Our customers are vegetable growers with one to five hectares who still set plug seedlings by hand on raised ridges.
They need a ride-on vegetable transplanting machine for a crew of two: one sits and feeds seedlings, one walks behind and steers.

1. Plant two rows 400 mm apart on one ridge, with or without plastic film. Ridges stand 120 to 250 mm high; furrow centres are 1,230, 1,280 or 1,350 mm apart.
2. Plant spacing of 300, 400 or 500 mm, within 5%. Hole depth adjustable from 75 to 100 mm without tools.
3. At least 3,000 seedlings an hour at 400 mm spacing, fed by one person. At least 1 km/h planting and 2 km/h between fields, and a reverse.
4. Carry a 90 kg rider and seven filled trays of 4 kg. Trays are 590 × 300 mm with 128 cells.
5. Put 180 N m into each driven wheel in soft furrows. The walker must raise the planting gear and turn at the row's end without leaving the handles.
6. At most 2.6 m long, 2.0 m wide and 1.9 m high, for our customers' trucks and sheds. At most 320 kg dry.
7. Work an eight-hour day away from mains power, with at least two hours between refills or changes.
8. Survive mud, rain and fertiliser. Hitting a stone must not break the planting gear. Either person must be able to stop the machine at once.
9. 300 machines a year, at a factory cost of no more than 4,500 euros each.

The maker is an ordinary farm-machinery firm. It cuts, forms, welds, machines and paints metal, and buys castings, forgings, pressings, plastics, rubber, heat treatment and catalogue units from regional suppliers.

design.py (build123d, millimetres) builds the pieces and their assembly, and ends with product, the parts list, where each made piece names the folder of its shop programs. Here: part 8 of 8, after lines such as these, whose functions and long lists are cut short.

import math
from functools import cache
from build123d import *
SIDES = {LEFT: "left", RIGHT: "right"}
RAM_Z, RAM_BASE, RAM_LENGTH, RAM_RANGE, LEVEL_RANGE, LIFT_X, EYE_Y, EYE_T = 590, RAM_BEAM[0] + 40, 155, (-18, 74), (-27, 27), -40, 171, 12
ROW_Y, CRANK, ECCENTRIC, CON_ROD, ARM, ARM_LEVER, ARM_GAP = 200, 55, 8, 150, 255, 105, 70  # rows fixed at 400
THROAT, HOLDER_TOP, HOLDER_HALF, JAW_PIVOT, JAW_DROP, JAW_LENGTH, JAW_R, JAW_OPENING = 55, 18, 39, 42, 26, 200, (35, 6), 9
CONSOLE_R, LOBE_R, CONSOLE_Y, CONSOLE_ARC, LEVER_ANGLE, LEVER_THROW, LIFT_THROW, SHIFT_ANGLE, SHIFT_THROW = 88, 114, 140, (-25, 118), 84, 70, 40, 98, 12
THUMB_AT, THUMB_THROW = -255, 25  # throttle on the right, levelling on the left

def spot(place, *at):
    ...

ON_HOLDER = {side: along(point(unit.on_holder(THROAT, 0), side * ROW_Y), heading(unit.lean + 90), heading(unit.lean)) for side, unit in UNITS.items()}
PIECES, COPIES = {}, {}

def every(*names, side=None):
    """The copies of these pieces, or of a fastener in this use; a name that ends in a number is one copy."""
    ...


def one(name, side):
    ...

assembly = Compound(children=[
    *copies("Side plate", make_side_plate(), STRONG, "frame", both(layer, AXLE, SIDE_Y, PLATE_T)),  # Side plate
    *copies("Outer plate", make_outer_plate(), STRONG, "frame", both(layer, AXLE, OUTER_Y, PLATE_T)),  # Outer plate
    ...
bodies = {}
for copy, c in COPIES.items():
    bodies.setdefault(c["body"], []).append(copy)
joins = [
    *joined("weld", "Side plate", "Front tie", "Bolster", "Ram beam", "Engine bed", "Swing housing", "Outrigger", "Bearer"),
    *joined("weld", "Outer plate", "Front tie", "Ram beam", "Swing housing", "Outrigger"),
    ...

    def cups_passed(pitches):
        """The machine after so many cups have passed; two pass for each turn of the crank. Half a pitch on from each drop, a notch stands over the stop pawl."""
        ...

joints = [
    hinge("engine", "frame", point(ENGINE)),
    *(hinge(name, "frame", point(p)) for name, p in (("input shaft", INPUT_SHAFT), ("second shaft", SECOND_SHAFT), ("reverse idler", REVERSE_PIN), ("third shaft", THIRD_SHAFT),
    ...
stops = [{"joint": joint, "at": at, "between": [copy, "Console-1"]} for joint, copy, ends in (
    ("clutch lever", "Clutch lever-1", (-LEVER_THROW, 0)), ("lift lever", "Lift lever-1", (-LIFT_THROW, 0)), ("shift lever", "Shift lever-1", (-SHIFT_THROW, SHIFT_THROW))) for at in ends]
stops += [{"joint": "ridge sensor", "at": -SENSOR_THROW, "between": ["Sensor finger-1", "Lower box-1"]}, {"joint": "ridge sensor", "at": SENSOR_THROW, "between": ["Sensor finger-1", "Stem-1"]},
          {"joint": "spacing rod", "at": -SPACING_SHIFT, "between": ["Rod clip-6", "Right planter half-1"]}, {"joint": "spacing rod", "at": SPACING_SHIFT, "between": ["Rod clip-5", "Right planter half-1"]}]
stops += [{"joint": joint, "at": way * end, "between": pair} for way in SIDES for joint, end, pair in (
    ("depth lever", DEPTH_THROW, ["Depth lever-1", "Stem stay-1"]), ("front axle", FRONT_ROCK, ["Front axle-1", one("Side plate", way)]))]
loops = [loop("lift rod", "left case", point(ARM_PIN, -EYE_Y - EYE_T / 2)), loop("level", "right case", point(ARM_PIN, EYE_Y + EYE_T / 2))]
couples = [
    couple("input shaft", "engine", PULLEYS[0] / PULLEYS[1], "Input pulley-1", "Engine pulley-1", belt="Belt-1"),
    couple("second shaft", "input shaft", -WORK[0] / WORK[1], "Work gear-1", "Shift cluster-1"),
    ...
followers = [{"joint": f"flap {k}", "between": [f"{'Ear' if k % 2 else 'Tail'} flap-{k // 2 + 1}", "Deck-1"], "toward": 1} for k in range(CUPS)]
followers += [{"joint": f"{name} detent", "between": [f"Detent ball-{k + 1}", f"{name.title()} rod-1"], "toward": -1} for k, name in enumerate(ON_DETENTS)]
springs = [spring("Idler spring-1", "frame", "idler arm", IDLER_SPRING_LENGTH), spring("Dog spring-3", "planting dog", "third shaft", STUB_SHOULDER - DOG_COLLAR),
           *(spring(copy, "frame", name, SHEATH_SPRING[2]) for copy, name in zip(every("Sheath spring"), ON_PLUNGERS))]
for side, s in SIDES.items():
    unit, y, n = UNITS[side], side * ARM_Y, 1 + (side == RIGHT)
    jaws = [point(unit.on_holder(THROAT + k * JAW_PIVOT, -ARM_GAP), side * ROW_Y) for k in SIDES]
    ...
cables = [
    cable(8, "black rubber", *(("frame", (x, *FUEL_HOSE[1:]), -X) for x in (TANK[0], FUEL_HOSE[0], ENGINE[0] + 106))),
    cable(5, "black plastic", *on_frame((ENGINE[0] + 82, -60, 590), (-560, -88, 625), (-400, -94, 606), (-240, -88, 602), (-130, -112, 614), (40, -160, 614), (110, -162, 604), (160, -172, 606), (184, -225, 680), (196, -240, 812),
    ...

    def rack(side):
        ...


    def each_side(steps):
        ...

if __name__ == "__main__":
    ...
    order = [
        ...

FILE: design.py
        *each_side(rack),
    ]

    def planting(pitches, seconds):
        return {"move": cups_passed(pitches), "seconds": seconds, "steady": True}

    product = {
        "name": "Ride-on two-row vegetable transplanter",
        "yearly": 300,
        "pieces": PIECES,
        "bodies": bodies,
        "joins": joins,
        "joints": joints,
        "stops": stops,
        "loops": loops,
        "couples": couples,
        "followers": followers,
        "springs": springs,
        "cables": cables,
        "rolls": {"along": [-1, 0, 0], "wheels": [[f"{s} {wheel}", one(tyre, side)] for side, s in SIDES.items() for wheel, tyre in (("wheel", "Tyre"), ("front wheel", "Front tyre"))], "driven_by": "left wheel"},
        "drives": [
            {"joint": "engine", "by": ["Engine-1", "Engine shaft-1"], "rated": 8.4, "peak": 10, "speed": 1700 * 6},
            {"joint": "lift", "by": ["Ram barrel-1", "Ram rod-1"], "rated": 15700, "peak": 19600, "speed": 20, "brake": True},
            {"joint": "level", "by": ["Level barrel-1", "Level rod-1"], "rated": 8400, "peak": 10500, "speed": 31, "brake": True}],
        "tools": [{"on": one("Jaw", side), "at": list(spot(ON_HOLDER[side], 0, 0, -ARM_GAP - JAW_DROP - JAW_LENGTH)), "payload_kg": 0.1} for side in SIDES],
        "carries": [{"on": ["Seat cushion-1"], "newtons": 900}, {"on": ["Tray stand-1"], "newtons": 40}, *({"on": [copy], "newtons": 40} for copy in every("Shelf"))],
        "spec": {"grams": 240000, "loads": [{"joint": "crank", "newton_metres": 33}, *({"joint": f"{s} wheel", "newton_metres": 180} for s in SIDES.values())]},
        "order": order,
        "show": [
            {"move": {"lift": RAM_RANGE[0], "ridge sensor": 10, "left press arm": 4, "right press arm": 4}, "seconds": 0.7},
            {"move": {"lift": 0, "ridge sensor": 0, "left press arm": 0, "right press arm": 0, "level": 15, "level lever": -THUMB_THROW}, "seconds": 0.7},
            {"move": {"level": 0, "level lever": 0}, "seconds": 0.5},
            planting(0.5, 0.5), planting(1.5, 1), planting(2.5, 1), planting(3.5, 1),
            {"move": {"lift lever": -LIFT_THROW}, "seconds": 0.4}],
    }
